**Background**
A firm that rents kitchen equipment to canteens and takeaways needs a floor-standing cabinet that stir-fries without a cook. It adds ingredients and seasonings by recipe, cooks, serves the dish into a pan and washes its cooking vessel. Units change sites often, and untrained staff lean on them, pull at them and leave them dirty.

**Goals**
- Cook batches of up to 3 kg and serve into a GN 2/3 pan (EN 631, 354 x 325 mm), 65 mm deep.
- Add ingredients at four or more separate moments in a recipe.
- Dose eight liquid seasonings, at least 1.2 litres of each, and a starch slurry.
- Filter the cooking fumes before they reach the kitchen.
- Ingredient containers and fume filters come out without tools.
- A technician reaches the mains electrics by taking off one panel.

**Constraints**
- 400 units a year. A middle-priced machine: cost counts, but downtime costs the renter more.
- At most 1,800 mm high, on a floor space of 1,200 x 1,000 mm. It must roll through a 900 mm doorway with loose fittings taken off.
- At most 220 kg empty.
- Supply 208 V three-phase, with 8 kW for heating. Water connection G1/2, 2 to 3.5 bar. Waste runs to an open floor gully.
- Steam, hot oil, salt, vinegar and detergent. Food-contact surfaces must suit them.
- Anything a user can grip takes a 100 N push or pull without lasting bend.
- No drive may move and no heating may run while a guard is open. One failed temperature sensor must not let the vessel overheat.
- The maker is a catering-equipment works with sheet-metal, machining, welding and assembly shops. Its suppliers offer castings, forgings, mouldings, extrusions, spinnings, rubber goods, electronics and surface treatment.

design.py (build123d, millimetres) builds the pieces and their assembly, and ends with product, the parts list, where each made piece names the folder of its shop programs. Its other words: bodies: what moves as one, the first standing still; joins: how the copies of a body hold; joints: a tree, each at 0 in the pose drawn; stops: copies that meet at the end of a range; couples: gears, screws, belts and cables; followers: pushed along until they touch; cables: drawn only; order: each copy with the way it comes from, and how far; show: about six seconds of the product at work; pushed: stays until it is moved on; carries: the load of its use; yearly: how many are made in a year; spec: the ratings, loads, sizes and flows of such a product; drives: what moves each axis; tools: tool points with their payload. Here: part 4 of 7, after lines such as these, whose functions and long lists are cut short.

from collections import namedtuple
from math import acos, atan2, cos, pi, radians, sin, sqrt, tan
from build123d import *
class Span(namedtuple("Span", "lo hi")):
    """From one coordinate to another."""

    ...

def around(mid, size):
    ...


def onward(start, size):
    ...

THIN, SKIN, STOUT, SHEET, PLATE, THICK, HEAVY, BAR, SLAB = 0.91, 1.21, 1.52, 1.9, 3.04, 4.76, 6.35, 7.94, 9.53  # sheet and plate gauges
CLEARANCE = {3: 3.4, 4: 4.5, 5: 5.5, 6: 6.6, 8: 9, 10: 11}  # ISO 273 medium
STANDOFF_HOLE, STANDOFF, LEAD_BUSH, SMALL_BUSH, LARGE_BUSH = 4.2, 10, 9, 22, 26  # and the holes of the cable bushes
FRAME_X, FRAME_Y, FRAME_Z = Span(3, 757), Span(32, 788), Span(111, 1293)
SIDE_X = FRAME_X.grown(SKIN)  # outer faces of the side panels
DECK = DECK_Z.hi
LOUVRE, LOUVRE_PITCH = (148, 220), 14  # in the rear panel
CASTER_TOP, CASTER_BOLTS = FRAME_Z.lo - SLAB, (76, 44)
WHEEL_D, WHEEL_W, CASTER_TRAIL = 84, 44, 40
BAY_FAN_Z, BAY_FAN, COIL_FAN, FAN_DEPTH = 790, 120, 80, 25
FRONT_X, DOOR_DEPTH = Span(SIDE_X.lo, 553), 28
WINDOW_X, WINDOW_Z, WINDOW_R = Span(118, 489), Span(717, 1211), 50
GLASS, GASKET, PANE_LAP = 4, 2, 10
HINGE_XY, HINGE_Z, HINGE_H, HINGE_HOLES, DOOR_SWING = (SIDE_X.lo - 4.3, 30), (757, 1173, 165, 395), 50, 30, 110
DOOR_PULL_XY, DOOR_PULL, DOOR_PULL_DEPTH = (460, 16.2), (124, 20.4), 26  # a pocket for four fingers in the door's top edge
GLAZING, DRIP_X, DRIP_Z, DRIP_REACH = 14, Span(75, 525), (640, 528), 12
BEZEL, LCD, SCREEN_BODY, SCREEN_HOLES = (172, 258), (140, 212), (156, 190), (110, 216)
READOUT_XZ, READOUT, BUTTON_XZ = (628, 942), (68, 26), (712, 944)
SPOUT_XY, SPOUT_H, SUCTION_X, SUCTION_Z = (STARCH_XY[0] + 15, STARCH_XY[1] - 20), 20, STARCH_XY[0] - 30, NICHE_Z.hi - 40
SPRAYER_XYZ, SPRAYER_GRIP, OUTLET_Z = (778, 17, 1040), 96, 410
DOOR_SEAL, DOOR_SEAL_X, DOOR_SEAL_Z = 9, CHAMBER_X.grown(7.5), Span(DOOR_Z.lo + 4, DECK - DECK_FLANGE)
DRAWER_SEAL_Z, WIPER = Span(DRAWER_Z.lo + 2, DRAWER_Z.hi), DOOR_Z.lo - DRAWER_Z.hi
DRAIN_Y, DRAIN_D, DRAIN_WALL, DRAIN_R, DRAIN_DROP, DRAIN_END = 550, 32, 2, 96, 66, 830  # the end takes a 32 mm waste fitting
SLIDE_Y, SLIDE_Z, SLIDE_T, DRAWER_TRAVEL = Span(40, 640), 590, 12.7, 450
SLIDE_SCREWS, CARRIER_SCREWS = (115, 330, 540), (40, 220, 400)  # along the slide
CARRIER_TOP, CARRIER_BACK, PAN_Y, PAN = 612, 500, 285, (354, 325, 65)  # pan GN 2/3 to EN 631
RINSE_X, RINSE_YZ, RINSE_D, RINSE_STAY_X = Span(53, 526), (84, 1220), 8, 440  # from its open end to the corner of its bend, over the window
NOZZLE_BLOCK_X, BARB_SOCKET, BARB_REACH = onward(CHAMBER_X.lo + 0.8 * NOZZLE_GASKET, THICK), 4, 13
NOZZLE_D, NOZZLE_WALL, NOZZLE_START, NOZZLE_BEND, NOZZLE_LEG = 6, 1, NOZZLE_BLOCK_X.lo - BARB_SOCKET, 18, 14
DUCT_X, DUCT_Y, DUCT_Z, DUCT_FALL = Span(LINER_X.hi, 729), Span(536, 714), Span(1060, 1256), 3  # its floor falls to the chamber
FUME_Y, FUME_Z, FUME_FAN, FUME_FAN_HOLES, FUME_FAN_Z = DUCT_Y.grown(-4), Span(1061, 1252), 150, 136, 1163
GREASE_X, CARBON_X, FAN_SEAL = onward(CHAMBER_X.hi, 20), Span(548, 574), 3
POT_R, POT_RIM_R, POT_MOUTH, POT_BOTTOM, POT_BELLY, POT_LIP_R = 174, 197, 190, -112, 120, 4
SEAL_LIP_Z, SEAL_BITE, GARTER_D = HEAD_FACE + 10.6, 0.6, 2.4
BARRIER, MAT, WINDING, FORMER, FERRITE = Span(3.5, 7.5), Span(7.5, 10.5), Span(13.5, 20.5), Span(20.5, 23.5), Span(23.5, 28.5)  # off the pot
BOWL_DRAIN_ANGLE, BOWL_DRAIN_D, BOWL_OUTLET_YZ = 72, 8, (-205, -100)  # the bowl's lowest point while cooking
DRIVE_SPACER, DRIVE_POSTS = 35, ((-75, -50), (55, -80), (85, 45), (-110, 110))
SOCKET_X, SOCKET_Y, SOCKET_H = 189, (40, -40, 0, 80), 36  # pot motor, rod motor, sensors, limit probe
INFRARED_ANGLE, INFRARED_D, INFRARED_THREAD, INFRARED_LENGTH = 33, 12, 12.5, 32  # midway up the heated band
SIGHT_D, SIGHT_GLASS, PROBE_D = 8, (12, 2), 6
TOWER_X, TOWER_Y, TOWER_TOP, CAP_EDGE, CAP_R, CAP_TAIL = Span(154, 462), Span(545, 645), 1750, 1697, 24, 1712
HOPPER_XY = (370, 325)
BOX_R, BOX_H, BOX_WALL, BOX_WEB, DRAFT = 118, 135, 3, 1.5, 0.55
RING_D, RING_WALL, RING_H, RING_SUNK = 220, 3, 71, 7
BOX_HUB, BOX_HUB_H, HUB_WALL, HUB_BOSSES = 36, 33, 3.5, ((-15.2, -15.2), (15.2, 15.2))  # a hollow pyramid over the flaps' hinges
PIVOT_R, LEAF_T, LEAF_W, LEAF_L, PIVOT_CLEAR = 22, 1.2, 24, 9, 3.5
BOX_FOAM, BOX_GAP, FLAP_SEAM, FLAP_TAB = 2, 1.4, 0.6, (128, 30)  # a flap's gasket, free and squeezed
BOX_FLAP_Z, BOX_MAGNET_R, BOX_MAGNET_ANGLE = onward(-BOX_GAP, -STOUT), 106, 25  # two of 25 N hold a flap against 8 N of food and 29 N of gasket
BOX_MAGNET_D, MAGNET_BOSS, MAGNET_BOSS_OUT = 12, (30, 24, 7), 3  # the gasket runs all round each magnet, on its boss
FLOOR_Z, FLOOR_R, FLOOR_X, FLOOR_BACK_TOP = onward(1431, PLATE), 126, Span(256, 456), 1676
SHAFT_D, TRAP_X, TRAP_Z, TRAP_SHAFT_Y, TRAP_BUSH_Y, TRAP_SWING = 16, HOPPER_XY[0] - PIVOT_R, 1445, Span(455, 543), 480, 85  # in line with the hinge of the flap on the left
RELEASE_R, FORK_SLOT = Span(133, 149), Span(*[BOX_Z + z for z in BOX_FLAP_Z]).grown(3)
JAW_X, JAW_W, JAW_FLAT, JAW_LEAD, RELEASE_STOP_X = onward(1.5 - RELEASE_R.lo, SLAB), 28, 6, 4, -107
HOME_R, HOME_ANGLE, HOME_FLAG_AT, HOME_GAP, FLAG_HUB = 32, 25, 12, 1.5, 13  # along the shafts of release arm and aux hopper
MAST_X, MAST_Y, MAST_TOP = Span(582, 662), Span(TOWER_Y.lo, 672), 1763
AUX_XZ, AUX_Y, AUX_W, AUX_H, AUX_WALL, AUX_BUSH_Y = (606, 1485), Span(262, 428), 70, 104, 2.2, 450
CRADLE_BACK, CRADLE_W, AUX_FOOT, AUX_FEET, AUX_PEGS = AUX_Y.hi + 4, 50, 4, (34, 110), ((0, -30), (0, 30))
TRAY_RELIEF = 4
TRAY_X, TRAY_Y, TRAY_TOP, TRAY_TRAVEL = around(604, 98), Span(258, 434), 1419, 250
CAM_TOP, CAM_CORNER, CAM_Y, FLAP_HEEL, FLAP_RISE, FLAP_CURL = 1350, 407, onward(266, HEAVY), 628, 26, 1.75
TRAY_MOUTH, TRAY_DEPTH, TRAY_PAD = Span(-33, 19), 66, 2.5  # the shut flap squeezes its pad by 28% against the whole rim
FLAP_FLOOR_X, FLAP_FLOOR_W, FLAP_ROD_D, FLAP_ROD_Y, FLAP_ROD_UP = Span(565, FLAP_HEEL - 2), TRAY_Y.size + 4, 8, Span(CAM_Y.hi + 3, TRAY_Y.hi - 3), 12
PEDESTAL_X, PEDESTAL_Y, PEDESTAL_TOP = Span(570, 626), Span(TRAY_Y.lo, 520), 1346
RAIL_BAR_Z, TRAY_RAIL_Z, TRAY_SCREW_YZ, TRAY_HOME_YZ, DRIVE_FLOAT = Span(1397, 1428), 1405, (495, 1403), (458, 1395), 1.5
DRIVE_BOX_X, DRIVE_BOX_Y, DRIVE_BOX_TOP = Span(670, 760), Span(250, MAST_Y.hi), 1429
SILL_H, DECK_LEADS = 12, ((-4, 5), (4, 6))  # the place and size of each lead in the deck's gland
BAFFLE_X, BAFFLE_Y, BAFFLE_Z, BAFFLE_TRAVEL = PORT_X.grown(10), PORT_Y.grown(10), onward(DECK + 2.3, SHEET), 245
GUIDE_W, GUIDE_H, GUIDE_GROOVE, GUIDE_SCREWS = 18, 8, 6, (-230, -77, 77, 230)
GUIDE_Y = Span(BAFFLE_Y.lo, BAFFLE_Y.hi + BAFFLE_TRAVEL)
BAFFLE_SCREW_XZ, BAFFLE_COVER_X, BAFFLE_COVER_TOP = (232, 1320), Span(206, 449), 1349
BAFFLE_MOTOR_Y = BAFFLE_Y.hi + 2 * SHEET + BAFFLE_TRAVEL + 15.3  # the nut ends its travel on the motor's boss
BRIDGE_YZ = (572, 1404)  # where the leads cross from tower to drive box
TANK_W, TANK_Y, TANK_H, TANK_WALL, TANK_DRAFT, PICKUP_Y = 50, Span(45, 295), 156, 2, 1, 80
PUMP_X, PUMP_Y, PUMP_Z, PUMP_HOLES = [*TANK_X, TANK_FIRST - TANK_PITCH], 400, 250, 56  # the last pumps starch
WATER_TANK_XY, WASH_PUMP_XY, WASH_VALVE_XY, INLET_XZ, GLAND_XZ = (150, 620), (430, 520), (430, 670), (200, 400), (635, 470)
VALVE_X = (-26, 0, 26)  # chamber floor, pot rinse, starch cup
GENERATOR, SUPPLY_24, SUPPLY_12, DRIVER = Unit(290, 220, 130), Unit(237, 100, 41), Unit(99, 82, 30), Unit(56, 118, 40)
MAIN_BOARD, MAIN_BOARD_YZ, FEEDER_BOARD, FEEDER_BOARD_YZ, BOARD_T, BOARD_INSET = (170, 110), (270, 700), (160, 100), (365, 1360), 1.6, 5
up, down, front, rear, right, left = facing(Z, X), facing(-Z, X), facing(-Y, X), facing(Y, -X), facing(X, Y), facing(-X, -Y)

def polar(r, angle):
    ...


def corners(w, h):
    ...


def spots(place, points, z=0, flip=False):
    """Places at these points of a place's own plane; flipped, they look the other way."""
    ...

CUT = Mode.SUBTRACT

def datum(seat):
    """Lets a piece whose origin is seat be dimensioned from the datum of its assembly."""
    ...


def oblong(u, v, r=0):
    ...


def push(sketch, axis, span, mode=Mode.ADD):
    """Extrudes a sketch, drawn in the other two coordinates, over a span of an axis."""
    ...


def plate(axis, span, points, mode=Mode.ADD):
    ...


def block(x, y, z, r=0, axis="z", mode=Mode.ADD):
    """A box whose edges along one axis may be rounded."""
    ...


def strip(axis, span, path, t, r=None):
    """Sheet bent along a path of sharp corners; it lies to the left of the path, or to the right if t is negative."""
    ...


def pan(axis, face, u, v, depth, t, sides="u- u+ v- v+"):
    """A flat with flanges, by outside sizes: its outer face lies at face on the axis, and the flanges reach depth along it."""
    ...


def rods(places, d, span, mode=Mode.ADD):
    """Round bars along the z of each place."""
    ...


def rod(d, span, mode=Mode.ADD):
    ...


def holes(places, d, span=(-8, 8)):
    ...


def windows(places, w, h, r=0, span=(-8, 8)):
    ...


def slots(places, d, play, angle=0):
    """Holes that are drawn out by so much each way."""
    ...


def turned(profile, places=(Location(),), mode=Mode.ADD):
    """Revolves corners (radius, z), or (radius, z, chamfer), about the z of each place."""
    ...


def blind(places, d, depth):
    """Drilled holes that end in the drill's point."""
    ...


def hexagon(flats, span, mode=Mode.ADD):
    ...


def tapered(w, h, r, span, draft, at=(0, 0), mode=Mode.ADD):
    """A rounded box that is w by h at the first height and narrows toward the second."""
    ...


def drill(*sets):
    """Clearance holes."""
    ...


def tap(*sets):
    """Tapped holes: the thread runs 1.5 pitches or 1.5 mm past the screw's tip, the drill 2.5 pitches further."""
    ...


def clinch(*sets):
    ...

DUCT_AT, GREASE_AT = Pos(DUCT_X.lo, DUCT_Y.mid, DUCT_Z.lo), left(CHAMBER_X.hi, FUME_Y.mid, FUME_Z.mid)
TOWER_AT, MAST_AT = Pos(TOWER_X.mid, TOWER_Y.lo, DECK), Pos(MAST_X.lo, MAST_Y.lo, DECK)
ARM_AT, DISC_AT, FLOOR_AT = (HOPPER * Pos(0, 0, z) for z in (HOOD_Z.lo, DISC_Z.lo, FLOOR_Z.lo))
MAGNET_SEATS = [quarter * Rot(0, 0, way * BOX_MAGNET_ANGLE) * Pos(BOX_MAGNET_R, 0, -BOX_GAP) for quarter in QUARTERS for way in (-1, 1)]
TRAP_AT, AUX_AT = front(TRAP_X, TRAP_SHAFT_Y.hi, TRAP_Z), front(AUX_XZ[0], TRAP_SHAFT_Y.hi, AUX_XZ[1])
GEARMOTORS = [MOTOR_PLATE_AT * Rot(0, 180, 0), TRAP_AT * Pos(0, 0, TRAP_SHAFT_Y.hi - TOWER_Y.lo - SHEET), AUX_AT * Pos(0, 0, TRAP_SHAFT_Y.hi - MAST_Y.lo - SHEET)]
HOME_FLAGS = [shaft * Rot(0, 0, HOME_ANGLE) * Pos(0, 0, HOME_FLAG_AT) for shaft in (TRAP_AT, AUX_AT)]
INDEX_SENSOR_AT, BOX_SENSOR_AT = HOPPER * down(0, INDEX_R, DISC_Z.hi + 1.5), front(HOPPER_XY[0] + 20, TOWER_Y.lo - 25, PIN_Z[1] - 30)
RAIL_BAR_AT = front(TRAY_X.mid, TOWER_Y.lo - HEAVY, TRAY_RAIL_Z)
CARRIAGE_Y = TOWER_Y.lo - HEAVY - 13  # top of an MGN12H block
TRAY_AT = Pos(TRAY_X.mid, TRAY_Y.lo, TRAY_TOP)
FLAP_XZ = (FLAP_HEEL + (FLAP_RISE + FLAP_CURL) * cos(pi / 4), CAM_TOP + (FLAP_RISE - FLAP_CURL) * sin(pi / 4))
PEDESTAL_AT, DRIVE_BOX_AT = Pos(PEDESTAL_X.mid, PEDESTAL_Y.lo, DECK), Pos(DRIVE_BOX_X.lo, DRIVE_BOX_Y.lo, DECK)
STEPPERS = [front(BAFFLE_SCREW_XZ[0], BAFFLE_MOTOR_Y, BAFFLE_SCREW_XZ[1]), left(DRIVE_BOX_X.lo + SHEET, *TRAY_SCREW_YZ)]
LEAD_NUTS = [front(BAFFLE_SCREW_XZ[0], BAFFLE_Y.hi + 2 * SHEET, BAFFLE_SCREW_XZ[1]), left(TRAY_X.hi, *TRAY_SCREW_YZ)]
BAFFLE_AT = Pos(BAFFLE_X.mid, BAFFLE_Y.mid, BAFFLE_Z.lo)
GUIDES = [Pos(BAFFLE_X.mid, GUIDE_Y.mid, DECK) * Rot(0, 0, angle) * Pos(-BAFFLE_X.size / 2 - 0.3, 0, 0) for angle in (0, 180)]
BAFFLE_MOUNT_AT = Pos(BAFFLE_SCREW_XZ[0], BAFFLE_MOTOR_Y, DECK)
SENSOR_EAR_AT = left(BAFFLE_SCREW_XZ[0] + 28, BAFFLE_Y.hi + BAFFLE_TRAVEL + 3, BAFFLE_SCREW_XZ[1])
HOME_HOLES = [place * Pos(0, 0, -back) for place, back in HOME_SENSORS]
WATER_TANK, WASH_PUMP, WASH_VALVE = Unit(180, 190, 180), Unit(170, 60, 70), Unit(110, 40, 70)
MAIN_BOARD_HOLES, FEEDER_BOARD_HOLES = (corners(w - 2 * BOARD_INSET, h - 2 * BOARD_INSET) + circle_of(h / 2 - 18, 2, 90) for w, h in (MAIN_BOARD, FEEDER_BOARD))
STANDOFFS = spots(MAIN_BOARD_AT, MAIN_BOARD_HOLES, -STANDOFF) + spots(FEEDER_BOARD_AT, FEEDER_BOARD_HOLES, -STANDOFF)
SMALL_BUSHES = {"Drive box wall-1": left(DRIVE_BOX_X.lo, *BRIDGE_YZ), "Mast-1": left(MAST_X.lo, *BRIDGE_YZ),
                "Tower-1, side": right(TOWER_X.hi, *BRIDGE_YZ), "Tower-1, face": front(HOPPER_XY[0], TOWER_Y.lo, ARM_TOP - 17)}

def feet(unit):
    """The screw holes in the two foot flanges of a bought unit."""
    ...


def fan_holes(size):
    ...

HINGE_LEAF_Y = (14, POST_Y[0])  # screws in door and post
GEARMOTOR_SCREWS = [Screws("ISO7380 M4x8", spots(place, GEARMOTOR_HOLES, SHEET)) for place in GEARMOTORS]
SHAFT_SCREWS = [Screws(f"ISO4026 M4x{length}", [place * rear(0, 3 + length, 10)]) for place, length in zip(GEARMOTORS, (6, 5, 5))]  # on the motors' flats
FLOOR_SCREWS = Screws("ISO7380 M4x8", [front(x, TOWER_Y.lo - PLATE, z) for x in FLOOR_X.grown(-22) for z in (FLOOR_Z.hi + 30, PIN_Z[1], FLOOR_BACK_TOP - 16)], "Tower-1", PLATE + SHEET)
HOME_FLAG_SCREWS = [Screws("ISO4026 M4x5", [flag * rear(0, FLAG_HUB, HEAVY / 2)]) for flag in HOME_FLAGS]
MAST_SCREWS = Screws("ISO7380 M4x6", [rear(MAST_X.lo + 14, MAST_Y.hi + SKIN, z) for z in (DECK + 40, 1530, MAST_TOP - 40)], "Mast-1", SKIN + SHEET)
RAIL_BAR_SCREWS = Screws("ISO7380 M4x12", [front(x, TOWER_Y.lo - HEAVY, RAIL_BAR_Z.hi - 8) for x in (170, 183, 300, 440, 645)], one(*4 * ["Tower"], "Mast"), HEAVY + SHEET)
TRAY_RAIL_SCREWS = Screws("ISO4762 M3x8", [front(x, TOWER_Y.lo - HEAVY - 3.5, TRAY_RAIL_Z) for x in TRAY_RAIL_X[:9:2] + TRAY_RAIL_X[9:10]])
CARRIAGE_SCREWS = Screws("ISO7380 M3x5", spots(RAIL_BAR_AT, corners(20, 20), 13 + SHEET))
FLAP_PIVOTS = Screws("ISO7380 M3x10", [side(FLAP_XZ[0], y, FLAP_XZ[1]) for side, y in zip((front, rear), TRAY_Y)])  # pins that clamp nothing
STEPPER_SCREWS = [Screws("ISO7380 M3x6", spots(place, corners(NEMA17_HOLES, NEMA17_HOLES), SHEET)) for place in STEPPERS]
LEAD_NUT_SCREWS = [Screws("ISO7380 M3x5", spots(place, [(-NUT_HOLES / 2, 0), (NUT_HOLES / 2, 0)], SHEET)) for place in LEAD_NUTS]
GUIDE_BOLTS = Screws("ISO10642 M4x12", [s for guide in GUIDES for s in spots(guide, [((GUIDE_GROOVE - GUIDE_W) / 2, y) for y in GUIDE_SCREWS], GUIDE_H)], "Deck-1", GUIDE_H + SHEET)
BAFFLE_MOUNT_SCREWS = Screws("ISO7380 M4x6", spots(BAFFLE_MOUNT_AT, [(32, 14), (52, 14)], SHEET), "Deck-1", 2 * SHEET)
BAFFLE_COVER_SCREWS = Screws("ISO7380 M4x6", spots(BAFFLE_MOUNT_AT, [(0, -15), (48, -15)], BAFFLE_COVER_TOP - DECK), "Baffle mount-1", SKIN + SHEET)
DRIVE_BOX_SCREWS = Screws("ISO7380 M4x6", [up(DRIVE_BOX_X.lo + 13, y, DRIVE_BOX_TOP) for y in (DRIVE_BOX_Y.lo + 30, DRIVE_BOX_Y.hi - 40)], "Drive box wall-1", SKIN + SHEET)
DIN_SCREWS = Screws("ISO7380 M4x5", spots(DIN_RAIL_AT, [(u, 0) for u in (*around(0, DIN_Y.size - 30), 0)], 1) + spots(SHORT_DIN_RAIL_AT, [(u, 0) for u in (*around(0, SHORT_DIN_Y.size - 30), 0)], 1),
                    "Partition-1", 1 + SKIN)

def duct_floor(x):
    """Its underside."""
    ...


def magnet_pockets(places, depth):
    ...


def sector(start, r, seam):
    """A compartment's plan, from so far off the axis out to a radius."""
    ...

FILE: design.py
def make_box_flap():
    """Of magnetic 430; the release fork works its tab."""
    with BuildPart() as part:
        push(sector(PIVOT_R + PIVOT_CLEAR, BOX_R, FLAP_SEAM), "z", BOX_FLAP_Z)
        block((BOX_R - 10, FLAP_TAB[0]), around(0, FLAP_TAB[1]), BOX_FLAP_Z, 4)
    return part.part


def make_flap_gasket():
    """Of closed-cell silicone foam, food grade."""
    z, band, (w, h, r) = onward(-BOX_GAP, BOX_FOAM), 5.4, MAGNET_BOSS
    bosses = [Pos(0, 0, BOX_GAP) * seat * oblong(around(MAGNET_BOSS_OUT, w), around(0, h), r) for seat in MAGNET_SEATS[:2]]
    with BuildPart() as part:
        push(sector(BOX_HUB - 4, BOX_R, FLAP_SEAM), "z", z)
        push(sector(BOX_HUB - 4 + band, BOX_R - band, FLAP_SEAM + 1.4 * band) - bosses, "z", z, CUT)
        holes(MAGNET_SEATS[:2], BOX_MAGNET_D + 0.6)
    return part.part


def make_extension_ring():
    with BuildPart() as part:
        with BuildSketch():
            Circle(RING_D / 2)
            Circle(RING_D / 2 - RING_WALL, mode=CUT)
        extrude(amount=RING_H)
    return part.part


def make_feeder_floor():
    """A drip shelf under the right half of the box, and a back that is screwed to the tower."""
    back, (x0, x1), z = TOWER_Y.lo - HOPPER_XY[1], [x - HOPPER_XY[0] for x in FLOOR_X], (0, PLATE)
    wing, edge = back - PLATE - 105, TRAP_BUSH_Y + PLATE - HOPPER_XY[1]
    with BuildPart() as part:
        rod(2 * FLOOR_R, z)
        block((-FLOOR_R, 5), around(0, 2 * FLOOR_R), z, mode=CUT)
        plate("z", z, [(x0, back - 10), (x0, wing, 3), (x0 + 14, wing, 3), (x0 + 14, edge, 6), (5, edge, 6), (5, 0), (x1, 0), (x1, back - 10)])
        strip("x", (x0, x1), [(back - 12, 0), (back, 0), (back, FLOOR_BACK_TOP - FLOOR_Z.lo)], PLATE)
        with datum(FLOOR_AT):
            block((TRAP_X - 24, TRAP_X + 42), (TOWER_Y.lo - 26, TOWER_Y.lo), (FLOOR_Z.lo, TRAP_Z + 44), mode=CUT)  # for the release arm's motor, flag and sensor
            holes([BOX_SENSOR_AT], 8, (-40, 0))  # M8 x 1
            drill(FLOOR_SCREWS)
    return part.part


def make_floor_gusset():
    with BuildPart() as part:
        plate("x", (0, PLATE), [(-100, 0), (-5, 0), (0, 5), (0, 62), (-8, 62), (-100, 6)])
    return part.part


def make_release_arm():
    """Reaches round the box from its shaft to the fork.."""
    z = onward(FORK_SLOT.lo, -HEAVY)
    shaft = -PIVOT_R - sqrt((SHAFT_D / 2) ** 2 - (TRAP_Z - z.hi) ** 2)
    with BuildPart() as part:
        rod(2 * RELEASE_R.hi, z)
        rod(2 * RELEASE_R.lo, z, CUT)
        block((-RELEASE_R.hi - 1, shaft), (PLATE / 2, RELEASE_R.hi + 1), z, mode=Mode.INTERSECT)
    return part.part

def make_release_fork():
    """Carries the two jaws, which pull one flap off its magnets, lower it, and lift it back to them.."""
    with BuildPart() as part:
        block((-RELEASE_R.hi, JAW_X.lo), around(0, PLATE), FORK_SLOT.grown(HEAVY))
    return part.part


def make_fork_jaw():
    """The tabs pass between two as the rack turns, with 3 of play and a ramp of 20 degrees on either side.."""
    side = [(JAW_FLAT / 2, 0, 6), (JAW_W / 2, JAW_LEAD), (JAW_W / 2, HEAVY + 2, 2)]
    with BuildPart() as part:
        plate("x", (0, JAW_X.size), side + [(-y, *rest) for y, *rest in side[::-1]])
    return part.part


def make_release_stop():
    """The arm rests against its finger while the rack turns.."""
    under = FORK_SLOT.lo - FLOOR_Z.hi
    with BuildPart() as part:
        plate("x", (0, PLATE), [(114, 0), (140, 0), (140, under, 2), (124, under + 9, 4), (90, under + 9, 2), (90, under), (114, under, 1.5)])
    return part.part


def feeder_shaft(length):
    """Sits on a gear motor's shaft, with a set screw on its flat.."""
    with BuildPart() as part:
        rod(SHAFT_D, (0, length))
        blind([down()], 8, 13)
        with datum(TRAP_AT):
            holes(SHAFT_SCREWS[1].places, 4, (-6, 1))  # M4
    return part.part


def make_flap_shaft():
    return feeder_shaft(TRAP_SHAFT_Y.size)


def make_aux_shaft():
    return feeder_shaft(TRAP_SHAFT_Y.hi - CRADLE_BACK)


def make_flap_lug():
    with BuildPart() as part:
        plate("z", (-PLATE, 0), [(-20, -16, 2), (20, -16, 2), (12, 15, 6), (-12, 15, 6)])
        holes([up()], SHAFT_D + 2)
    return part.part


def make_shaft_flag():
    """Faces its home sensor when the shaft is at rest.."""
    with BuildPart() as part:
        rod(2 * FLAG_HUB + 2, (0, HEAVY))
        block((0, HOME_R + 6), around(0, 12), (0, HEAVY), 3)
        holes([up()], SHAFT_D + 0.2)
        with datum(HOME_FLAGS[0]):
            holes(HOME_FLAG_SCREWS[0].places, 4, (-8, 2))  # M4
    return part.part


def make_mast():
    with BuildPart() as part, datum(MAST_AT):
        pan("x", MAST_X.lo, MAST_Y, (DECK, MAST_TOP), MAST_X.size, SHEET, "u- u+ v+")
        block((MAST_X.lo + 26, MAST_X.hi), onward(MAST_Y.hi, -SHEET), (DECK, MAST_TOP), mode=CUT)
        holes([SMALL_BUSHES["Mast-1"]], SMALL_BUSH)
        holes([GEARMOTORS[2]], 15)
        holes(HOME_HOLES[1:2], 8.5)
        drill(GEARMOTOR_SCREWS[2])
        clinch(MAST_SCREWS, RAIL_BAR_SCREWS)
    return part.part


def make_mast_cover():
    back = MAST_Y.hi + SKIN
    with BuildPart() as part, datum(MAST_AT):
        strip("z", (DECK + 0.5, MAST_TOP - SHEET - 0.5), [(MAST_X.hi, MAST_Y.lo + SHEET + 0.5), (MAST_X.hi, back), (MAST_X.lo + 4, back)], SKIN)
        windows([right(MAST_X.hi, BRIDGE_YZ[0] - 20, BRIDGE_YZ[1])], 70, 30, 10)  # open in front, so that it slides over the leads
        drill(MAST_SCREWS)
    return part.part


def make_aux_bracket():
    with BuildPart() as part:
        strip("y", around(0, 36), [(-18, 0), (44, 0), (44, AUX_BUSH_Y - MAST_Y.lo)], -PLATE)
        holes([up()], SHAFT_D + 2)
    return part.part


def make_aux_cradle():
    """Of magnetic 430: the hopper stands on it with four magnets and two pegs, and lifts off to be washed."""
    back, floor = CRADLE_BACK - AUX_Y.mid, -AUX_FOOT - SHEET
    with BuildPart() as part:
        strip("x", around(0, CRADLE_W), [(-AUX_Y.size / 2, floor), (back, floor), (back, AUX_H / 2 + 18)], SHEET)
        holes(spots(up(), AUX_PEGS), 4.3)
    return part.part


def make_aux_hopper():
    web = 1.6
    cell = (AUX_Y.size - 2 * AUX_WALL - 2 * web) / 3
    with BuildPart() as part:
        tapered(AUX_W, AUX_Y.size, 4, (AUX_H, 0), DRAFT)
        for k in (-1, 0, 1):
            tapered(AUX_W - 2 * AUX_WALL, cell, 1, (AUX_H, AUX_WALL), DRAFT, (0, k * (cell + web)), CUT)
        feet = spots(up(), corners(*AUX_FEET), -AUX_FOOT)
        turned([(0, 0), (6.7, 0), (6.8, AUX_FOOT), (0, AUX_FOOT)], feet)
        magnet_pockets(feet, AUX_FOOT)
        turned([(0, -AUX_FOOT - 2), (1.9, -AUX_FOOT - 2), (2, 0), (0, 0)], spots(up(), AUX_PEGS))
    return part.part


def make_rail_bar():
    with BuildPart() as part, datum(RAIL_BAR_AT):
        block((TOWER_X.lo + 4, MAST_X.hi - 2), onward(TOWER_Y.lo, -HEAVY), RAIL_BAR_Z, 2, "y")
        drill(RAIL_BAR_SCREWS)
        tap(TRAY_RAIL_SCREWS)
    return part.part


def make_tray_wall():
    half = TRAY_X.size / 2
    with BuildPart() as part:
        plate("y", (0, SHEET), [(-half, 0, 3), (half, 0), (half, -58), (34, -58), (26, -TRAY_DEPTH), (TRAY_MOUTH.lo, -TRAY_DEPTH), (-half, -42)])
        with datum(TRAY_AT):
            tap(FLAP_PIVOTS)
    return part.part


def tray_side(way, top, knee, lip):
    with BuildPart() as part:
        x = way * TRAY_X.size / 2
        strip("y", (SHEET, TRAY_Y.size - SHEET), [(x, top), (x, knee), (lip, -TRAY_DEPTH)], -way * SKIN)
    return part.part


def make_tray_left():
    return tray_side(-1, 0, -42, TRAY_MOUTH.lo)


def make_tray_right():
    return tray_side(1, -TRAY_RELIEF, -36, TRAY_MOUTH.hi)


def make_tray_carriage():
    (x0, x1), (y, z) = TRAY_X, TRAY_SCREW_YZ
    with BuildPart() as part, datum(TRAY_AT):
        strip("z", around(z, 48), [(x0, CARRIAGE_Y), (x1, CARRIAGE_Y), (x1, TRAY_Y.hi)], -SHEET)
        slots([LEAD_NUTS[1]], 10.4, DRIVE_FLOAT, 90)  # the nut is set to the screw's height
        slots(LEAD_NUT_SCREWS[1].places, CLEARANCE[3], DRIVE_FLOAT, 90)
        holes(STEPPER_SCREWS[1].places, 6, (0, 130))  # for the driver
        drill(CARRIAGE_SCREWS)
    return part.part


def make_tray_brace():
    y, z = TRAY_SCREW_YZ
    with BuildPart() as part, datum(TRAY_AT):
        block(onward(TRAY_X.lo, SHEET), (TRAY_Y.hi, CARRIAGE_Y - SHEET), around(z, 48))
        holes([left(TRAY_X.lo, y, z)], 24)
        holes(STEPPER_SCREWS[1].places, 6, (0, 130))  # for the driver
    return part.part


def make_tray_flap():
    """The tray's bottom. It lies on the cam bar until the tray is over the port.."""
    floor, heel, wide = CAM_TOP - FLAP_XZ[1], FLAP_HEEL - FLAP_XZ[0], around(0, TRAY_Y.size - 2 * SHEET - 0.8)
    with BuildPart() as part:
        strip("y", wide, [(heel - 10, floor), (heel, floor), polar(FLAP_CURL, 135)], SKIN)
        block([x - FLAP_XZ[0] for x in FLAP_FLOOR_X], around(0, FLAP_FLOOR_W), onward(floor, SKIN))  # reaches under the tray's end walls
        with BuildSketch(mode=Mode.PRIVATE) as curl:
            Circle(FLAP_CURL + SKIN)
            Circle(FLAP_CURL, mode=CUT)
            Polygon((0, 0), (-5, 5), (-5, -5), align=None, mode=CUT)
        push(curl.sketch, "y", wide)
    return part.part


def make_tray_pad():
    """Of closed-cell silicone foam, food grade.."""
    with BuildPart() as part:
        block([x - FLAP_XZ[0] for x in FLAP_FLOOR_X], around(0, FLAP_FLOOR_W), onward(CAM_TOP + SKIN - FLAP_XZ[1], TRAY_PAD), 1)
    return part.part


def make_flap_rod():
    """Keeps the tray's flap from twisting, so that its far end shuts too.."""
    with BuildPart() as part:
        rod(FLAP_ROD_D, (0, FLAP_ROD_Y.size))
    return part.part


def make_pedestal():
    with BuildPart() as part, datum(PEDESTAL_AT):
        pan("z", PEDESTAL_TOP, PEDESTAL_X, PEDESTAL_Y, DECK - PEDESTAL_TOP, SKIN, "u- u+ v-")
    return part.part


def make_cam_bar():
    (x0, x1), under = PEDESTAL_X, CAM_TOP - 24
    with BuildPart() as part, datum(PEDESTAL_AT):
        plate("y", CAM_Y, [(CAM_CORNER - 15, under - 6), (CAM_CORNER, CAM_TOP, 3), (x1, CAM_TOP), (x1, PEDESTAL_TOP), (x0, PEDESTAL_TOP), (x0, under), (CAM_CORNER + 3, under), (CAM_CORNER - 3, under - 12)])
    return part.part


def make_drive_box_wall():
    x, top = DRIVE_BOX_X.lo, DRIVE_BOX_TOP - SKIN
    with BuildPart() as part, datum(DRIVE_BOX_AT):
        pan("x", x, (DRIVE_BOX_Y.lo + 3, DRIVE_BOX_Y.hi), (DECK, top), DRIVE_BOX_X.size - 3, SHEET, "u+ v+")
        block((x + 22, DRIVE_BOX_X.hi), DRIVE_BOX_Y, onward(top, -SHEET), mode=CUT)
        slots([STEPPERS[1]], 22.5, DRIVE_FLOAT)  # the motor is set to the nut, with the tray at home
        slots(STEPPER_SCREWS[1].places, CLEARANCE[3], DRIVE_FLOAT)
        holes(HOME_HOLES[3:], 8.5)
        holes([SMALL_BUSHES["Drive box wall-1"]], SMALL_BUSH)
        holes(STANDOFFS, STANDOFF_HOLE)
        clinch(DRIVE_BOX_SCREWS)
    return part.part


def make_drive_box_sill():
    """Welded tight to deck and wall, inside the box's front and right: what runs over the deck stays out.."""
    x, y = DRIVE_BOX_X.hi - 3, DRIVE_BOX_Y.lo + 3 - SKIN
    with BuildPart() as part, datum(DRIVE_BOX_AT):
        strip("z", onward(DECK, SILL_H), [(DRIVE_BOX_X.lo, y), (x, y), (x, DRIVE_BOX_Y.hi - SHEET)], SKIN)
    return part.part


def make_drive_box():
    with BuildPart() as part, datum(DRIVE_BOX_AT):
        pan("z", DRIVE_BOX_TOP, DRIVE_BOX_X, DRIVE_BOX_Y, DECK - DRIVE_BOX_TOP, SKIN, "u+ v-")
        block((PEDESTAL_X.hi + 2, DRIVE_BOX_X.lo), onward(DRIVE_BOX_Y.lo, SKIN), (DECK, PEDESTAL_TOP))
        drill(DRIVE_BOX_SCREWS)
    return part.part


def make_baffle():
    (x, z), back = BAFFLE_SCREW_XZ, BAFFLE_Y.hi + 2 * SHEET
    with BuildPart() as part, datum(BAFFLE_AT):
        block(BAFFLE_X, BAFFLE_Y, BAFFLE_Z, 4)
        strip("x", around(x, 30), [(BAFFLE_Y.hi - 10, BAFFLE_Z.lo), (back, BAFFLE_Z.lo), (back, z + 14)], SHEET)
        holes([LEAD_NUTS[0]], 10.4)
        drill(LEAD_NUT_SCREWS[0])
    return part.part


def guide_section():
    """(x, z) round the groove in which the baffle slides."""
    back, floor, roof = GUIDE_GROOVE - GUIDE_W, BAFFLE_Z.lo - DECK, BAFFLE_Z.hi - DECK + 0.3
    return [(back, 0), (GUIDE_GROOVE, 0), (GUIDE_GROOVE, floor), (0, floor), (0, roof), (GUIDE_GROOVE, roof), (GUIDE_GROOVE, GUIDE_H), (back, GUIDE_H)]


def make_baffle_guide():
    with BuildPart() as part:
        plate("y", around(0, GUIDE_Y.size), guide_section())
        with datum(GUIDES[0]):
            drill(GUIDE_BOLTS)
    return part.part


def make_baffle_mount():
    shelf = BAFFLE_COVER_TOP - SKIN - SHEET - DECK
    with BuildPart() as part:
        strip("x", (-22, 60), [(26, 0), (-SHEET, 0), (-SHEET, shelf), (-25, shelf)], -SHEET)
        with datum(BAFFLE_MOUNT_AT):
            holes([STEPPERS[0]], 22.5)
            drill(STEPPER_SCREWS[0], BAFFLE_MOUNT_SCREWS)
            clinch(BAFFLE_COVER_SCREWS)
    return part.part


def make_sensor_ear():
    with BuildPart() as part:
        block((SENSOR_EAR_AT.position.Y + SHEET - BAFFLE_MOTOR_Y, 12), around(0, 24), (-SHEET, 0))
        holes([up()], 8.5)
    return part.part


def make_baffle_cover():
    with BuildPart() as part, datum(BAFFLE_MOUNT_AT):
        pan("z", BAFFLE_COVER_TOP, BAFFLE_COVER_X, (TOWER_Y.hi, BAFFLE_MOTOR_Y + 54), DECK - BAFFLE_COVER_TOP, SKIN, "u- u+ v+")
        block(around(BAFFLE_COVER_X.lo, 6), GUIDE_Y.grown(4), (DECK, DECK + GUIDE_H), mode=CUT)  # the baffle slides through
        drill(BAFFLE_COVER_SCREWS)
    return part.part


# ================================================================ boards, bare
def bare_board(size, points):
    with BuildPart() as part:
        with BuildSketch():
            Rectangle(*size)
            with Locations(*points):
                Circle(1.6, mode=CUT)
        extrude(amount=BOARD_T)
    return part.part


def make_main_board():
    return bare_board(MAIN_BOARD, MAIN_BOARD_HOLES)


def make_feeder_board():
    return bare_board(FEEDER_BOARD, FEEDER_BOARD_HOLES)


# ================================================================ bought pieces, to their catalogue sizes
def make_screw(standard):
    kind, size = standard.split()
    d, length = map(int, size[1:].split("x"))
    r, key = d / 2, {3: 2, 4: 2.5, 5: 3, 6: 4, 8: 5, 10: 6}[d]
    if kind == "ISO4762":
        wide = {3: 2.75, 4: 3.5, 5: 4.25, 6: 5, 8: 6.5, 10: 8}[d]
        head, top, key = [(r, 0), (wide, 0), (wide, d, 0.1 * d), (0, d)], d, {3: 2.5, 4: 3, 5: 4, 6: 5, 8: 6, 10: 8}[d]
    elif kind == "ISO7380":
        wide, top = {3: 2.85, 4: 3.8, 5: 4.75, 6: 5.25, 8: 7}[d], 0.55 * d
        head = [(r, 0), (wide, 0), (wide, 0.15 * top), (0.9 * wide, 0.4 * top), (0.42 * wide + 0.2, top), (0, top)]
    elif kind == "ISO10642":
        head, top = [(r, -0.62 * d), (1.12 * d, 0), (0, 0)], 0
    else:
        head, top, key = [(r, 0), (0, 0)], 0, d / 2
    with BuildPart() as part:
        turned([(0, -length), (r, -length, min(0.12 * d, 0.6)), *head])
        if kind == "ISO4017":
            hexagon({4: 7}[d], (0, 0.7 * d))
        else:
            hexagon(key, (top - 0.4 * d, top), CUT)
    return part.part


def make_ring(bore, outside, z):
    """Washers, spacers, shims and seals."""
    with BuildPart() as part:
        turned([(bore / 2, z[0]), (outside / 2, z[0]), (outside / 2, z[1]), (bore / 2, z[1])])
    return part.part


def make_stepped(*profile):
    with BuildPart() as part:
        turned(profile)
    return part.part


def make_nut(d, flats, high=4):
    with BuildPart() as part:
        hexagon(flats, (0, high))
        holes([up()], d)
    return part.part


def make_key(key, length):
    with BuildPart() as part:
        with BuildSketch(Plane.YZ):
            SlotOverall(length, key.w, rotation=90)
        extrude(amount=key.h)
    return part.part


def make_bearing_ring(size, outer):
    bore, outside, width = size
    split = bore + 0.32 * (outside - bore)
    return make_ring(split + 0.6, outside, (0, width)) if outer else make_ring(bore, split, (0, width))


def make_o_ring(bore):
    with BuildPart() as part:
        Torus(bore / 2 + 1, 1)
    return part.part


def make_caster_fork():
    axle, legs = WHEEL_D / 2 - CASTER_TOP, WHEEL_W / 2 + 1
    with BuildPart() as part:
        block(around(0, 100), around(0, 66), (-3, 0), 8)
        holes(spots(up(), corners(*CASTER_BOLTS)), CLEARANCE[8])
        rod(60, (-12, -3))
        for way in (-1, 1):
            plate("x", onward(way * legs, way * 4), [(18, -9.5), (-CASTER_TRAIL - 16, -9.5, 6), (-CASTER_TRAIL - 16, axle - 16, 14), (-CASTER_TRAIL + 12, axle - 16, 10), (18, -24)])
        rods([right(0, -CASTER_TRAIL, axle)], 12, around(0, 2 * legs))
    return part.part


def make_caster_wheel():
    half = WHEEL_W / 2
    return make_stepped((6.05, -half - 0.8), (12, -half - 0.8), (12, -half), (WHEEL_D / 2, -half, 4), (WHEEL_D / 2, half, 4), (12, half), (12, half + 0.8), (6.05, half + 0.8))


def hinge_leaf(way, knuckles):
    leaf = onward(SIDE_X.lo - HINGE_XY[0], -2)
    block(leaf, onward(way * 4.3, way * 20), around(0, HINGE_H))
    for z in knuckles:
        rod(8, z)
        block(leaf, onward(0, way * 5), z)
    holes([left(leaf.lo, HINGE_LEAF_Y[way > 0] - HINGE_XY[1], z) for z in around(0, HINGE_HOLES)], CLEARANCE[4], (-3, 1))


def make_hinge_post_leaf():
    ends = [(-HINGE_H / 2, -10.05), (10.05, HINGE_H / 2)]
    with BuildPart() as part:
        hinge_leaf(1, ends)
        rod(4, around(0, HINGE_H))
        with Locations(Rot(0, 0, -DOOR_SWING)):
            for z in ends:
                block((-1, SIDE_X.lo - HINGE_XY[0] - 2), (-8, -2), z)  # opening stop
    return part.part


def make_hinge_door_leaf():
    with BuildPart() as part:
        hinge_leaf(-1, [(-10, 10)])
        holes([up()], 4.1, (-11, 11))
    return part.part


def make_door_seal(w, h, gap):
    with BuildPart() as part:
        block(around(0, w), around(0, h), (0, round(gap / 0.7)))
    return part.part


def make_door_wiper():
    """The door's bottom seal, which lies on the drawer's top."""
    with BuildPart() as part:
        block(around(0, FRONT_X.size - 12), around(0, DOOR_SEAL), (0, WIPER + 1))
    return part.part


def make_glazing_frame():
    """Snaps into the lining, shuts the hollow door and holds the pane, into which it is drawn 0.4."""
    back, face = SKIN - DOOR_DEPTH, -GASKET - GLASS + 0.4
    outline_at = lambda by: oblong(around(0, WINDOW_X.size + 2 * by), around(0, WINDOW_Z.size + 2 * by), WINDOW_R + by)
    with BuildPart() as part:
        push(outline_at(GLAZING - 0.2), "z", (back, face))
        push(outline_at(GLAZING + 6), "z", onward(back, -1.5))
        push(outline_at(GLAZING + 0.6), "z", onward(back + SKIN, 2))  # barb
        push(outline_at(5), "z", (back - 1.5, face), CUT)
    return part.part


def snap_body(w, h, depth, sheet=SKIN, at_ends=False):
    """What goes through a panel, with a barb on each long side, or at each end."""
    block(around(0, w), around(0, h), (-depth, 0), 2)
    axis, half, long = ("x", h / 2, w) if (w > h) != at_ends else ("y", w / 2, h)
    for way in (-1, 1):
        plate(axis, around(0, long / 3), [(way * half, -sheet), (way * (half + 0.7), -sheet), (way * half, -sheet - 4)])


def make_pull(size, grip, offset=0):
    w, h = size
    with BuildPart() as part:
        block(around(0, w), around(0, h), (0, 1.5), 3)
        snap_body(w - 10.4, h - 10.4, 11)
        windows([up(offset)], *grip, min(grip) / 2 - 0.5, (-9.5, 2))
    return part.part


def make_door_pull():
    w, h = DOOR_PULL
    with BuildPart() as part:
        block(around(0, w + 8), around(0, h + 3), (0, 1.5), 3)
        snap_body(w, h, DOOR_PULL_DEPTH, at_ends=True)
        windows([up()], w - 4, h - 2, 3, (1.5 - DOOR_PULL_DEPTH, 2))
    return part.part


def make_louvre():
    """Its blades overlap, and fall outward."""
    (w, h), step = LOUVRE, LOUVRE_PITCH
    with BuildPart() as part:
        block(around(0, w), around(0, h), (0, step + 1), 4)
        snap_body(w - 10.4, h - 10.4, 6, THIN)
        windows([up()], w - 14, 14 * step, 0, (-6, step + 1))
        with Locations([(0, step * k) for k in range(-6, 8)]):
            plate("x", around(0, w - 14), [(1, 0), (-1, 0), (-1 - step, step), (1 - step, step)])
    return part.part


def make_readout():
    with BuildPart() as part:
        block(around(0, READOUT[0]), around(0, READOUT[1]), (0, 2), 2)
        snap_body(READOUT[0] - 6.4, READOUT[1] - 6.4, 22)
    return part.part


def make_touch_computer():
    with BuildPart() as part:
        block(around(0, BEZEL[0]), around(0, BEZEL[1]), (0, 6), 12)
        block(around(0, SCREEN_BODY[0]), around(0, SCREEN_BODY[1]), (-30, 0), 2)
        windows([up()], LCD[0] + 2.4, LCD[1] + 2.4, 1, (5, 6))
        holes(spots(up(), corners(*SCREEN_HOLES)), 3, (0, 4.6))
    return part.part


def make_lcd():
    with BuildPart() as part:
        block(around(0, LCD[0]), around(0, LCD[1]), (5, 6))
    return part.part


def make_slide_track():
    length = SLIDE_Y.size
    with BuildPart() as part:
        side = [(17.5, 0), (17.5, 10), (10.1, 10), (10.1, 8.05), (14.05, 8.05), (14.05, 3.95), (12, 3.95), (12, 2)]
        plate("x", (0, length), side + [(-y, z) for y, z in side[::-1]])
        block((length, length + 3), around(0, 35), (0, 10))
        block(onward(length - 6 - DRAWER_TRAVEL, -5), (5, 10), (2, 3.8))  # stops the runner's lug
        rods(spots(up(), [(u, 0) for u in SLIDE_SCREWS]), 6.5, (0, 3.8))
        holes(spots(up(), [(u, 0) for u in SLIDE_SCREWS]), 4, (0, 3.8))
    return part.part


def make_slide_runner():
    with BuildPart() as part:
        side = [(14, 4), (14, 8), (10, 8), (10, SLIDE_T)]
        plate("x", (0, SLIDE_Y.size), side + [(-y, z) for y, z in side[::-1]])
        block(onward(SLIDE_Y.size, -6), (5, 10), (2.2, 4))
        holes(spots(up(), [(u, 0) for u in CARRIER_SCREWS]), 4, (4, SLIDE_T))
    return part.part


def make_food_pan():
    w, h, deep = PAN
    with BuildPart() as part:
        block(around(0, w), around(0, h), (0, 0.8), 20)
        tapered(w - 25, h - 25, 24, (0, 0.8 - deep), 4)
        tapered(w - 26.5, h - 26.5, 23, (0.8, 1.6 - deep), 4, mode=CUT)
    return part.part


def make_fitting(d, face, behind=()):
    """A fitting for a panel: its outline in front, its thread, and what follows behind."""
    return make_stepped(*face, (d / 2, 0), (d / 2, -12), *(behind or [(0, -12)]))


def make_wash_nozzle():
    return make_fitting(16, [(1.5, 34), (4, 34), (8, 24), (8, 6), (11, 6), (11, 0)], [(4, -12), (4, -26), (1.5, -26)])


def make_rinse_nozzle():
    grip = RINSE_D / 2 - 0.03
    return make_stepped((grip, -12), (7, -12, 1), (7, 2, 1), (5, 2), (5, 10), (3, 14), (1.2, 14), (1.2, 0), (grip, 0))


def make_rinse_union():
    """An elbow; its second leg points down."""
    grip = RINSE_D / 2 - 0.03
    with BuildPart() as part:
        turned([(0, -16), (7, -16, 2), (7, 15, 1), (grip, 15), (grip, 0), (3, 0), (3, -12), (0, -12)])
        rods([front(0, -4, -9)], 14, (0, 22))
        holes([front(0, 0, -9)], 6, (0, 26))
    return part.part


def make_hose_barb():
    socket = NOZZLE_D / 2 + 0.02
    return make_stepped((socket, -BARB_SOCKET), (4, -BARB_SOCKET), (4, 6), (2.2, 6), (2.2, 9), (2.6, 9), (2, 12), (1.6, 12), (1.6, 0), (socket, 0))


def make_barb_nut():
    """Clamps the hose on the barb."""
    return make_stepped((4, 1), (5, 1), (5, BARB_REACH, 0.5), (3.05, BARB_REACH), (3.05, 7), (4, 7))


def make_bowl_nipple():
    return make_stepped((2.8, 3.5), (BOWL_DRAIN_D / 2 - 0.05, 3.5), (BOWL_DRAIN_D / 2 - 0.05, 0), (6, 0), (6, -2), (3.5, -2), (3.5, -11), (4, -11), (3.4, -16), (2.8, -16))


def make_bowl_outlet():
    return make_fitting(16, [(2.8, 4), (11, 4), (11, 0)], [(3.5, -12), (3.5, -21), (4, -21), (3.4, -26), (2.8, -26)])


def make_fill_spout():
    """A straight jet, with a push-in elbow."""
    with BuildPart() as part:
        add(make_fitting(16, [(2, 34), (4, 34), (4, 6), (11, 6), (11, 0)], [(6, -12), (6, -SPOUT_H - 6), (0, -SPOUT_H - 6), (0, -SPOUT_H), (2, -SPOUT_H)]))
        rods([down(0, 0, -SPOUT_H) * rear()], 10, (0, 6))
    return part.part


def make_drain_strainer():
    """Passes 9 litres a minute under 20 mm of water; the pump gives 5."""
    spigot = DRAIN_D / 2 - DRAIN_WALL - 0.3
    with BuildPart() as part:
        turned([(spigot - 0.6, -8), (spigot, -8), (spigot, 0), (35, 0), (35, 0.8), (24, 0.8), (20, 14), (0, 14), (0, 13.2), (19.4, 13.2), (23.2, 0.8), (spigot - 0.6, 0.8)])
        holes([Rot(0, 0, 30 * k) * right(0, 0, 5) for k in range(12)], 7, (16, 30))
    return part.part


def make_chamber_lamp():
    return make_fitting(16, [(0, 10), (40, 10, 4), (40, 0)])


def make_power_button():
    return make_fitting(22, [(0, 7), (11, 7), (11, 5), (22, 5, 2), (22, 0)], [(10, -12), (10, -42), (0, -42)])


def make_stop_button():
    return make_fitting(22, [(0, 30), (20, 30, 5), (20, 18), (10, 18), (10, 8), (15, 8), (15, 0)], [(10, -12), (10, -45), (0, -45)])


def make_cable_gland():
    return make_fitting(25, [(8, 28), (14, 28, 3), (14, 6), (16, 6), (16, 0)], [(8, -12)])


def make_deck_gland():
    with BuildPart() as part:
        add(make_fitting(25, [(0, 28), (14, 28, 3), (14, 6), (16, 6), (16, 0)]))
        for y, d in DECK_LEADS:
            holes([up(0, y)], d, (-12, 28))
    return part.part


def make_inlet_valve():  # G1/2 to ISO 228
    return make_fitting(20.955, [(5, 18), (10.5, 18, 1), (10.5, 4), (15, 4), (15, 0)], [(10, -12), (10, -48), (5, -48), (5, -62), (3, -62), (3, 0), (5, 0)])


def make_m30_sensor():
    """Its face stands 12 from the pan."""
    return make_fitting(30, [(0, 55), (15, 55, 1), (15, 5), (17.5, 5), (17.5, 0)], [(14, -12), (14, -28), (0, -28)])


def make_sprayer_outlet():
    with BuildPart() as part:
        add(make_fitting(16, [(0, 28), (8, 28, 1), (8, 5), (11, 5), (11, 0)], [(4, -12), (4, -24), (0, -24)]))
        rods([up(0, 0, 19) * rear()], 13, (0, 26))
    return part.part


def make_sprayer():
    with BuildPart() as part:
        turned([(0, -SPRAYER_GRIP), (5, -SPRAYER_GRIP), (7, -80), (7, -10), (6, -8), (6, 0), (11, 0, 2), (11, 20, 2), (8, 20), (8, 34), (0, 34)])
        rods([Pos(1, 0, 26) * Rot(0, -18, 0)], 13, (0, 32))
        turned([(0, -6), (9, -6, 2), (9, 16, 3), (0, 16)], [front(9, 0, 12)])  # flow knob
        plate("x", around(0, 8), [(5, -14), (14, -20), (16, -74), (12, -74), (10, -26), (5, -24)])  # trigger
    return part.part


def make_fan(size, depth=FAN_DEPTH):
    with BuildPart() as part:
        block(around(0, size), around(0, size), (0, depth), 5)
        holes([up()], size - 4, (0, depth))
        fan_wheel(size - 4, depth)
        holes(spots(up(), fan_holes(size)), CLEARANCE[4], (0, depth))
    return part.part


def fan_wheel(d, depth):
    rod(0.38 * d, (0, depth - 2))
    block(around(0, d + 1), around(0, 5), (0, 2))
    with Locations([Rot(0, 0, 360 * k / 7) * Pos(0, 0, depth / 2 + 1) * Rot(40, 0, 0) for k in range(7)]):
        block((0.12 * d, 0.45 * d), around(0, 0.9 * depth if depth < 30 else 0.25 * d), around(0, 1.5))

def make_fume_fan():
    deep = FRAME_Y.hi - DUCT_Y.hi - FAN_SEAL
    with BuildPart() as part:
        block(around(0, FUME_FAN + 4), around(0, FUME_FAN + 4), (0, 4), 6)
        rod(FUME_FAN, (0, deep))
        holes([up()], FUME_FAN - 6, (0, deep))
        fan_wheel(FUME_FAN - 6, deep)
        holes(spots(up(), corners(FUME_FAN_HOLES, FUME_FAN_HOLES)), CLEARANCE[4])
    return part.part


def make_grease_filter():
    """Two rows of baffles turn the fumes twice; the grease runs out below, into the chamber."""
    w, h, deep = FUME_Y.size - 0.4, FUME_Z.size - 5, GREASE_X.size
    with BuildPart() as part:
        snap_body(w, h, deep)
        block(around(0, w + 10), (-h / 2, h / 2 + 8), (0, 1.5), 3)
        block(around(0, w - 16), around(0, h - 16), (4 - deep, -3), mode=CUT)
        windows([up(24 * k) for k in range(-2, 3)], 12, h - 20, 0, (-4, 2))
        windows([up(24 * k + 12) for k in range(-3, 3)], 12, h - 20, 0, (-deep, 5 - deep))
        strip("y", around(0, 60), [(w / 2 - 14, 1.5), (w / 2 - 14, 12), (w / 2 - 30, 12)], 1.5)  # grip
    return part.part


def make_carbon_filter():
    """It has 1.5 of play at its sides and top, and foam on its back and under its feet."""
    y, feet = FUME_Y.grown(-1.5), [(x, duct_floor(x) + SKIN + 0.01) for x in CARBON_X]
    z = Span(feet[0][1], FUME_Z.hi - 1.5)
    with BuildPart() as part, datum(DUCT_AT):
        plate("y", y, [*feet, (CARBON_X.hi, z.hi), (CARBON_X.lo, z.hi)])
        for x in (onward(CARBON_X.lo, 3), onward(CARBON_X.hi, -3)):
            block(x, y.grown(-12), z.grown(-12), mode=CUT)
        block(CARBON_X, around(y.mid, 30), onward(z.lo, 3), mode=CUT)
        block(onward(CARBON_X.lo, 1), around(y.mid, 20), z.grown(-12))  # pull strap
    return part.part


def footed(unit):
    """The case of a bought unit, on a plate with two foot flanges."""
    block(around(0, unit.w), around(0, unit.h + 28), (0, 2), 3)
    block(around(0, unit.w), around(0, unit.h), (0, unit.d), 3)
    holes(spots(up(), feet(unit)), CLEARANCE[4])


def make_generator():
    w, h, d = GENERATOR
    with BuildPart() as part:
        footed(GENERATOR)
        windows([up(14 * k, -15, d) for k in range(-9, 10)], 8, h - 60, 0, (-35, 1))  # heat sink
    return part.part


def make_supply(unit):
    with BuildPart() as part:
        footed(unit)
        block(onward(unit.w / 2, -16), around(0, unit.h - 10), (unit.d - 14, unit.d), mode=CUT)  # terminal strip
        holes(spots(up(), corners(unit.w / 3, unit.h / 3), unit.d), unit.h / 5, (-2, 1))
    return part.part


def make_driver():
    with BuildPart() as part:
        footed(DRIVER)
        windows([up(8 * k, 0, DRIVER.d) for k in range(-2, 3)], 4, DRIVER.h - 30, 0, (-12, 1))
    return part.part


def make_water_tank():
    w, h, d = WATER_TANK
    with BuildPart() as part:
        footed(WATER_TANK)
        block(around(0, w - 6), around(0, h - 6), (3, d - 3), 2, mode=CUT)
        rods([up(-30, 0)], 70, (d - 1, d + 12))  # cap with the level switch
        rods([up(INLET_XZ[0] - WATER_TANK_XY[0], 30)], 10, (d - 1, d + 14))  # float valve
        rods([right(0, -60, 25)], 10, (w / 2 - 1, w / 2 + 14))
    return part.part


def make_wash_pump():
    w, h, d = WASH_PUMP
    with BuildPart() as part:
        footed(WASH_PUMP._replace(d=10))
        rods([right(0, 0, d / 2 + 4)], h, (-w / 2, w / 2))
        block((-w / 2, 60 - w / 2), around(0, h), (10, d + 4), 6, "x")
        rods([up(20 - w / 2), up(45 - w / 2)], 10, (d, d + 18))
    return part.part


def make_wash_valves():
    w, h, d = WASH_VALVE
    with BuildPart() as part:
        footed(WASH_VALVE._replace(d=28))
        rods([up(x, 6) for x in VALVE_X], 22, (28, d))
        rods([up(x, -13) for x in VALVE_X], 8, (28, 44))
        rods([left(0, 0, 15)], 10, (0, w / 2 + 14))
    return part.part


def make_seasoning_pump():
    with BuildPart() as part:
        block(around(0, 30), around(0, PUMP_HOLES + 12), (0, 2), 6)
        block(around(0, 42), around(0, 42), (0, 26), 14)
        rods([rear(x, 0, 14) for x in (-10, 10)], 5, (15, 33))
        rod(32, (-62, 0))
        holes(spots(up(), [(0, -PUMP_HOLES / 2), (0, PUMP_HOLES / 2)]), CLEARANCE[3])
    return part.part


def make_pickup():
    low = TANK_WALL + 3 - TANK_H
    return make_stepped((2, 18), (3, 18), (3.4, 14), (3, 14), (3, 5), (3.4, 2), (3, 2), (3, -5), (4.5, -5), (4.5, -7), (3, -7), (3, low + 20), (7, low + 20), (7, low), (2, low))


def make_quick_coupling():
    """Shuts itself when it is pulled off the pickup tube."""
    return make_stepped((3.05, 7), (7, 7, 1), (7, 22, 1), (3, 22), (3, 30), (2, 30), (2, 18), (3.5, 18), (3.5, 14), (3.05, 14))


def make_liquid(level):
    by = 2 * TANK_WALL + 0.2 + 2 * (TANK_H - level) * tan(radians(TANK_DRAFT))
    with BuildPart() as part:
        tapered(TANK_W - by, TANK_Y.size - by, 2.2, (level, TANK_WALL), TANK_DRAFT)
        fillet(part.faces().sort_by(Axis.Z)[0].edges(), 1.2)
        holes([up(0, PICKUP_Y - TANK_Y.mid)], 15, (0, TANK_H))
    return part.part


def make_starch_base():
    with BuildPart() as part:
        block(around(0, 110), around(0, 110), (0, 30), 12)
        holes([up()], 96.6, (25, 30))
        holes(spots(up(), [(-35, 0), (35, 0)]), 4, (0, 9))
    return part.part


def make_starch_cup():
    return make_stepped((0, 25), (48, 25, 2), (48, 32), (52, 240), (50, 240), (46, 28), (0, 28))


def make_din_rail(seat, length):  # EN 60715, 35 x 7.5
    side = [(13.5, 0), (13.5, 6.5), (17.5, 6.5), (17.5, 7.5), (12.5, 7.5), (12.5, 1)]
    with BuildPart() as part:
        plate("x", around(0, length), side + [(-y, z) for y, z in side[::-1]])
        with datum(seat):
            drill(DIN_SCREWS)
    return part.part


def make_din_unit(width):
    side = [(17.55, 7.5), (17.55, 6.5), (16.8, 6.5), (18.5, 3), (20, 3), (20, 7.5), (42, 7.5), (42, 50), (22.5, 50), (22.5, 70)]
    with BuildPart() as part:
        plate("x", around(0, width), side + [(-y, z) for y, z in side[::-1]])
        holes(spots(up(), [(u, v) for u in (-width / 3, 0, width / 3) for v in (-32, 32)], 50), 7, (-5, 1))
    return part.part


def make_infrared_sensor():
    return make_stepped((0, -1), (4, -1), (4, 0), (INFRARED_D / 2, 0, 0.5), (INFRARED_D / 2, -INFRARED_THREAD), (8, -INFRARED_THREAD), (8, -INFRARED_LENGTH, 1), (0, -INFRARED_LENGTH))


def make_pot_probe():
    """Its sprung graphite tip slides on the pot; its stem has an O-ring in the barrier."""
    stem, tip = PROBE_D / 2, FORMER.lo
    return make_stepped((0, tip), (1, tip), (2, tip - 1), (2, tip - BARRIER.lo), (stem, tip - BARRIER.lo), (stem, 0), (INFRARED_D / 2, 0, 0.5), (INFRARED_D / 2, -INFRARED_THREAD),
                        (8, -INFRARED_THREAD), (8, -INFRARED_LENGTH, 1), (0, -INFRARED_LENGTH))


def make_garter_spring():
    with BuildPart() as part:
        with Locations((0, 0, SEAL_LIP_Z)):
            Torus(POT_R + 1.1 + GARTER_D / 2, GARTER_D / 2)
    return part.part


def make_head_socket():
    """With its plug."""
    return make_fitting(16, [(0, SOCKET_H), (6, SOCKET_H), (8, 24), (10, 24, 1), (10, 4), (11, 4), (11, 0)], [(6, -12), (6, -18), (0, -18)])


def make_drive_spacer():
    with BuildPart() as part:
        hexagon(10, (0, DRIVE_SPACER))
        rod(6, onward(DRIVE_SPACER, 10))
        holes([up()], 6, (0, 12))
    return part.part
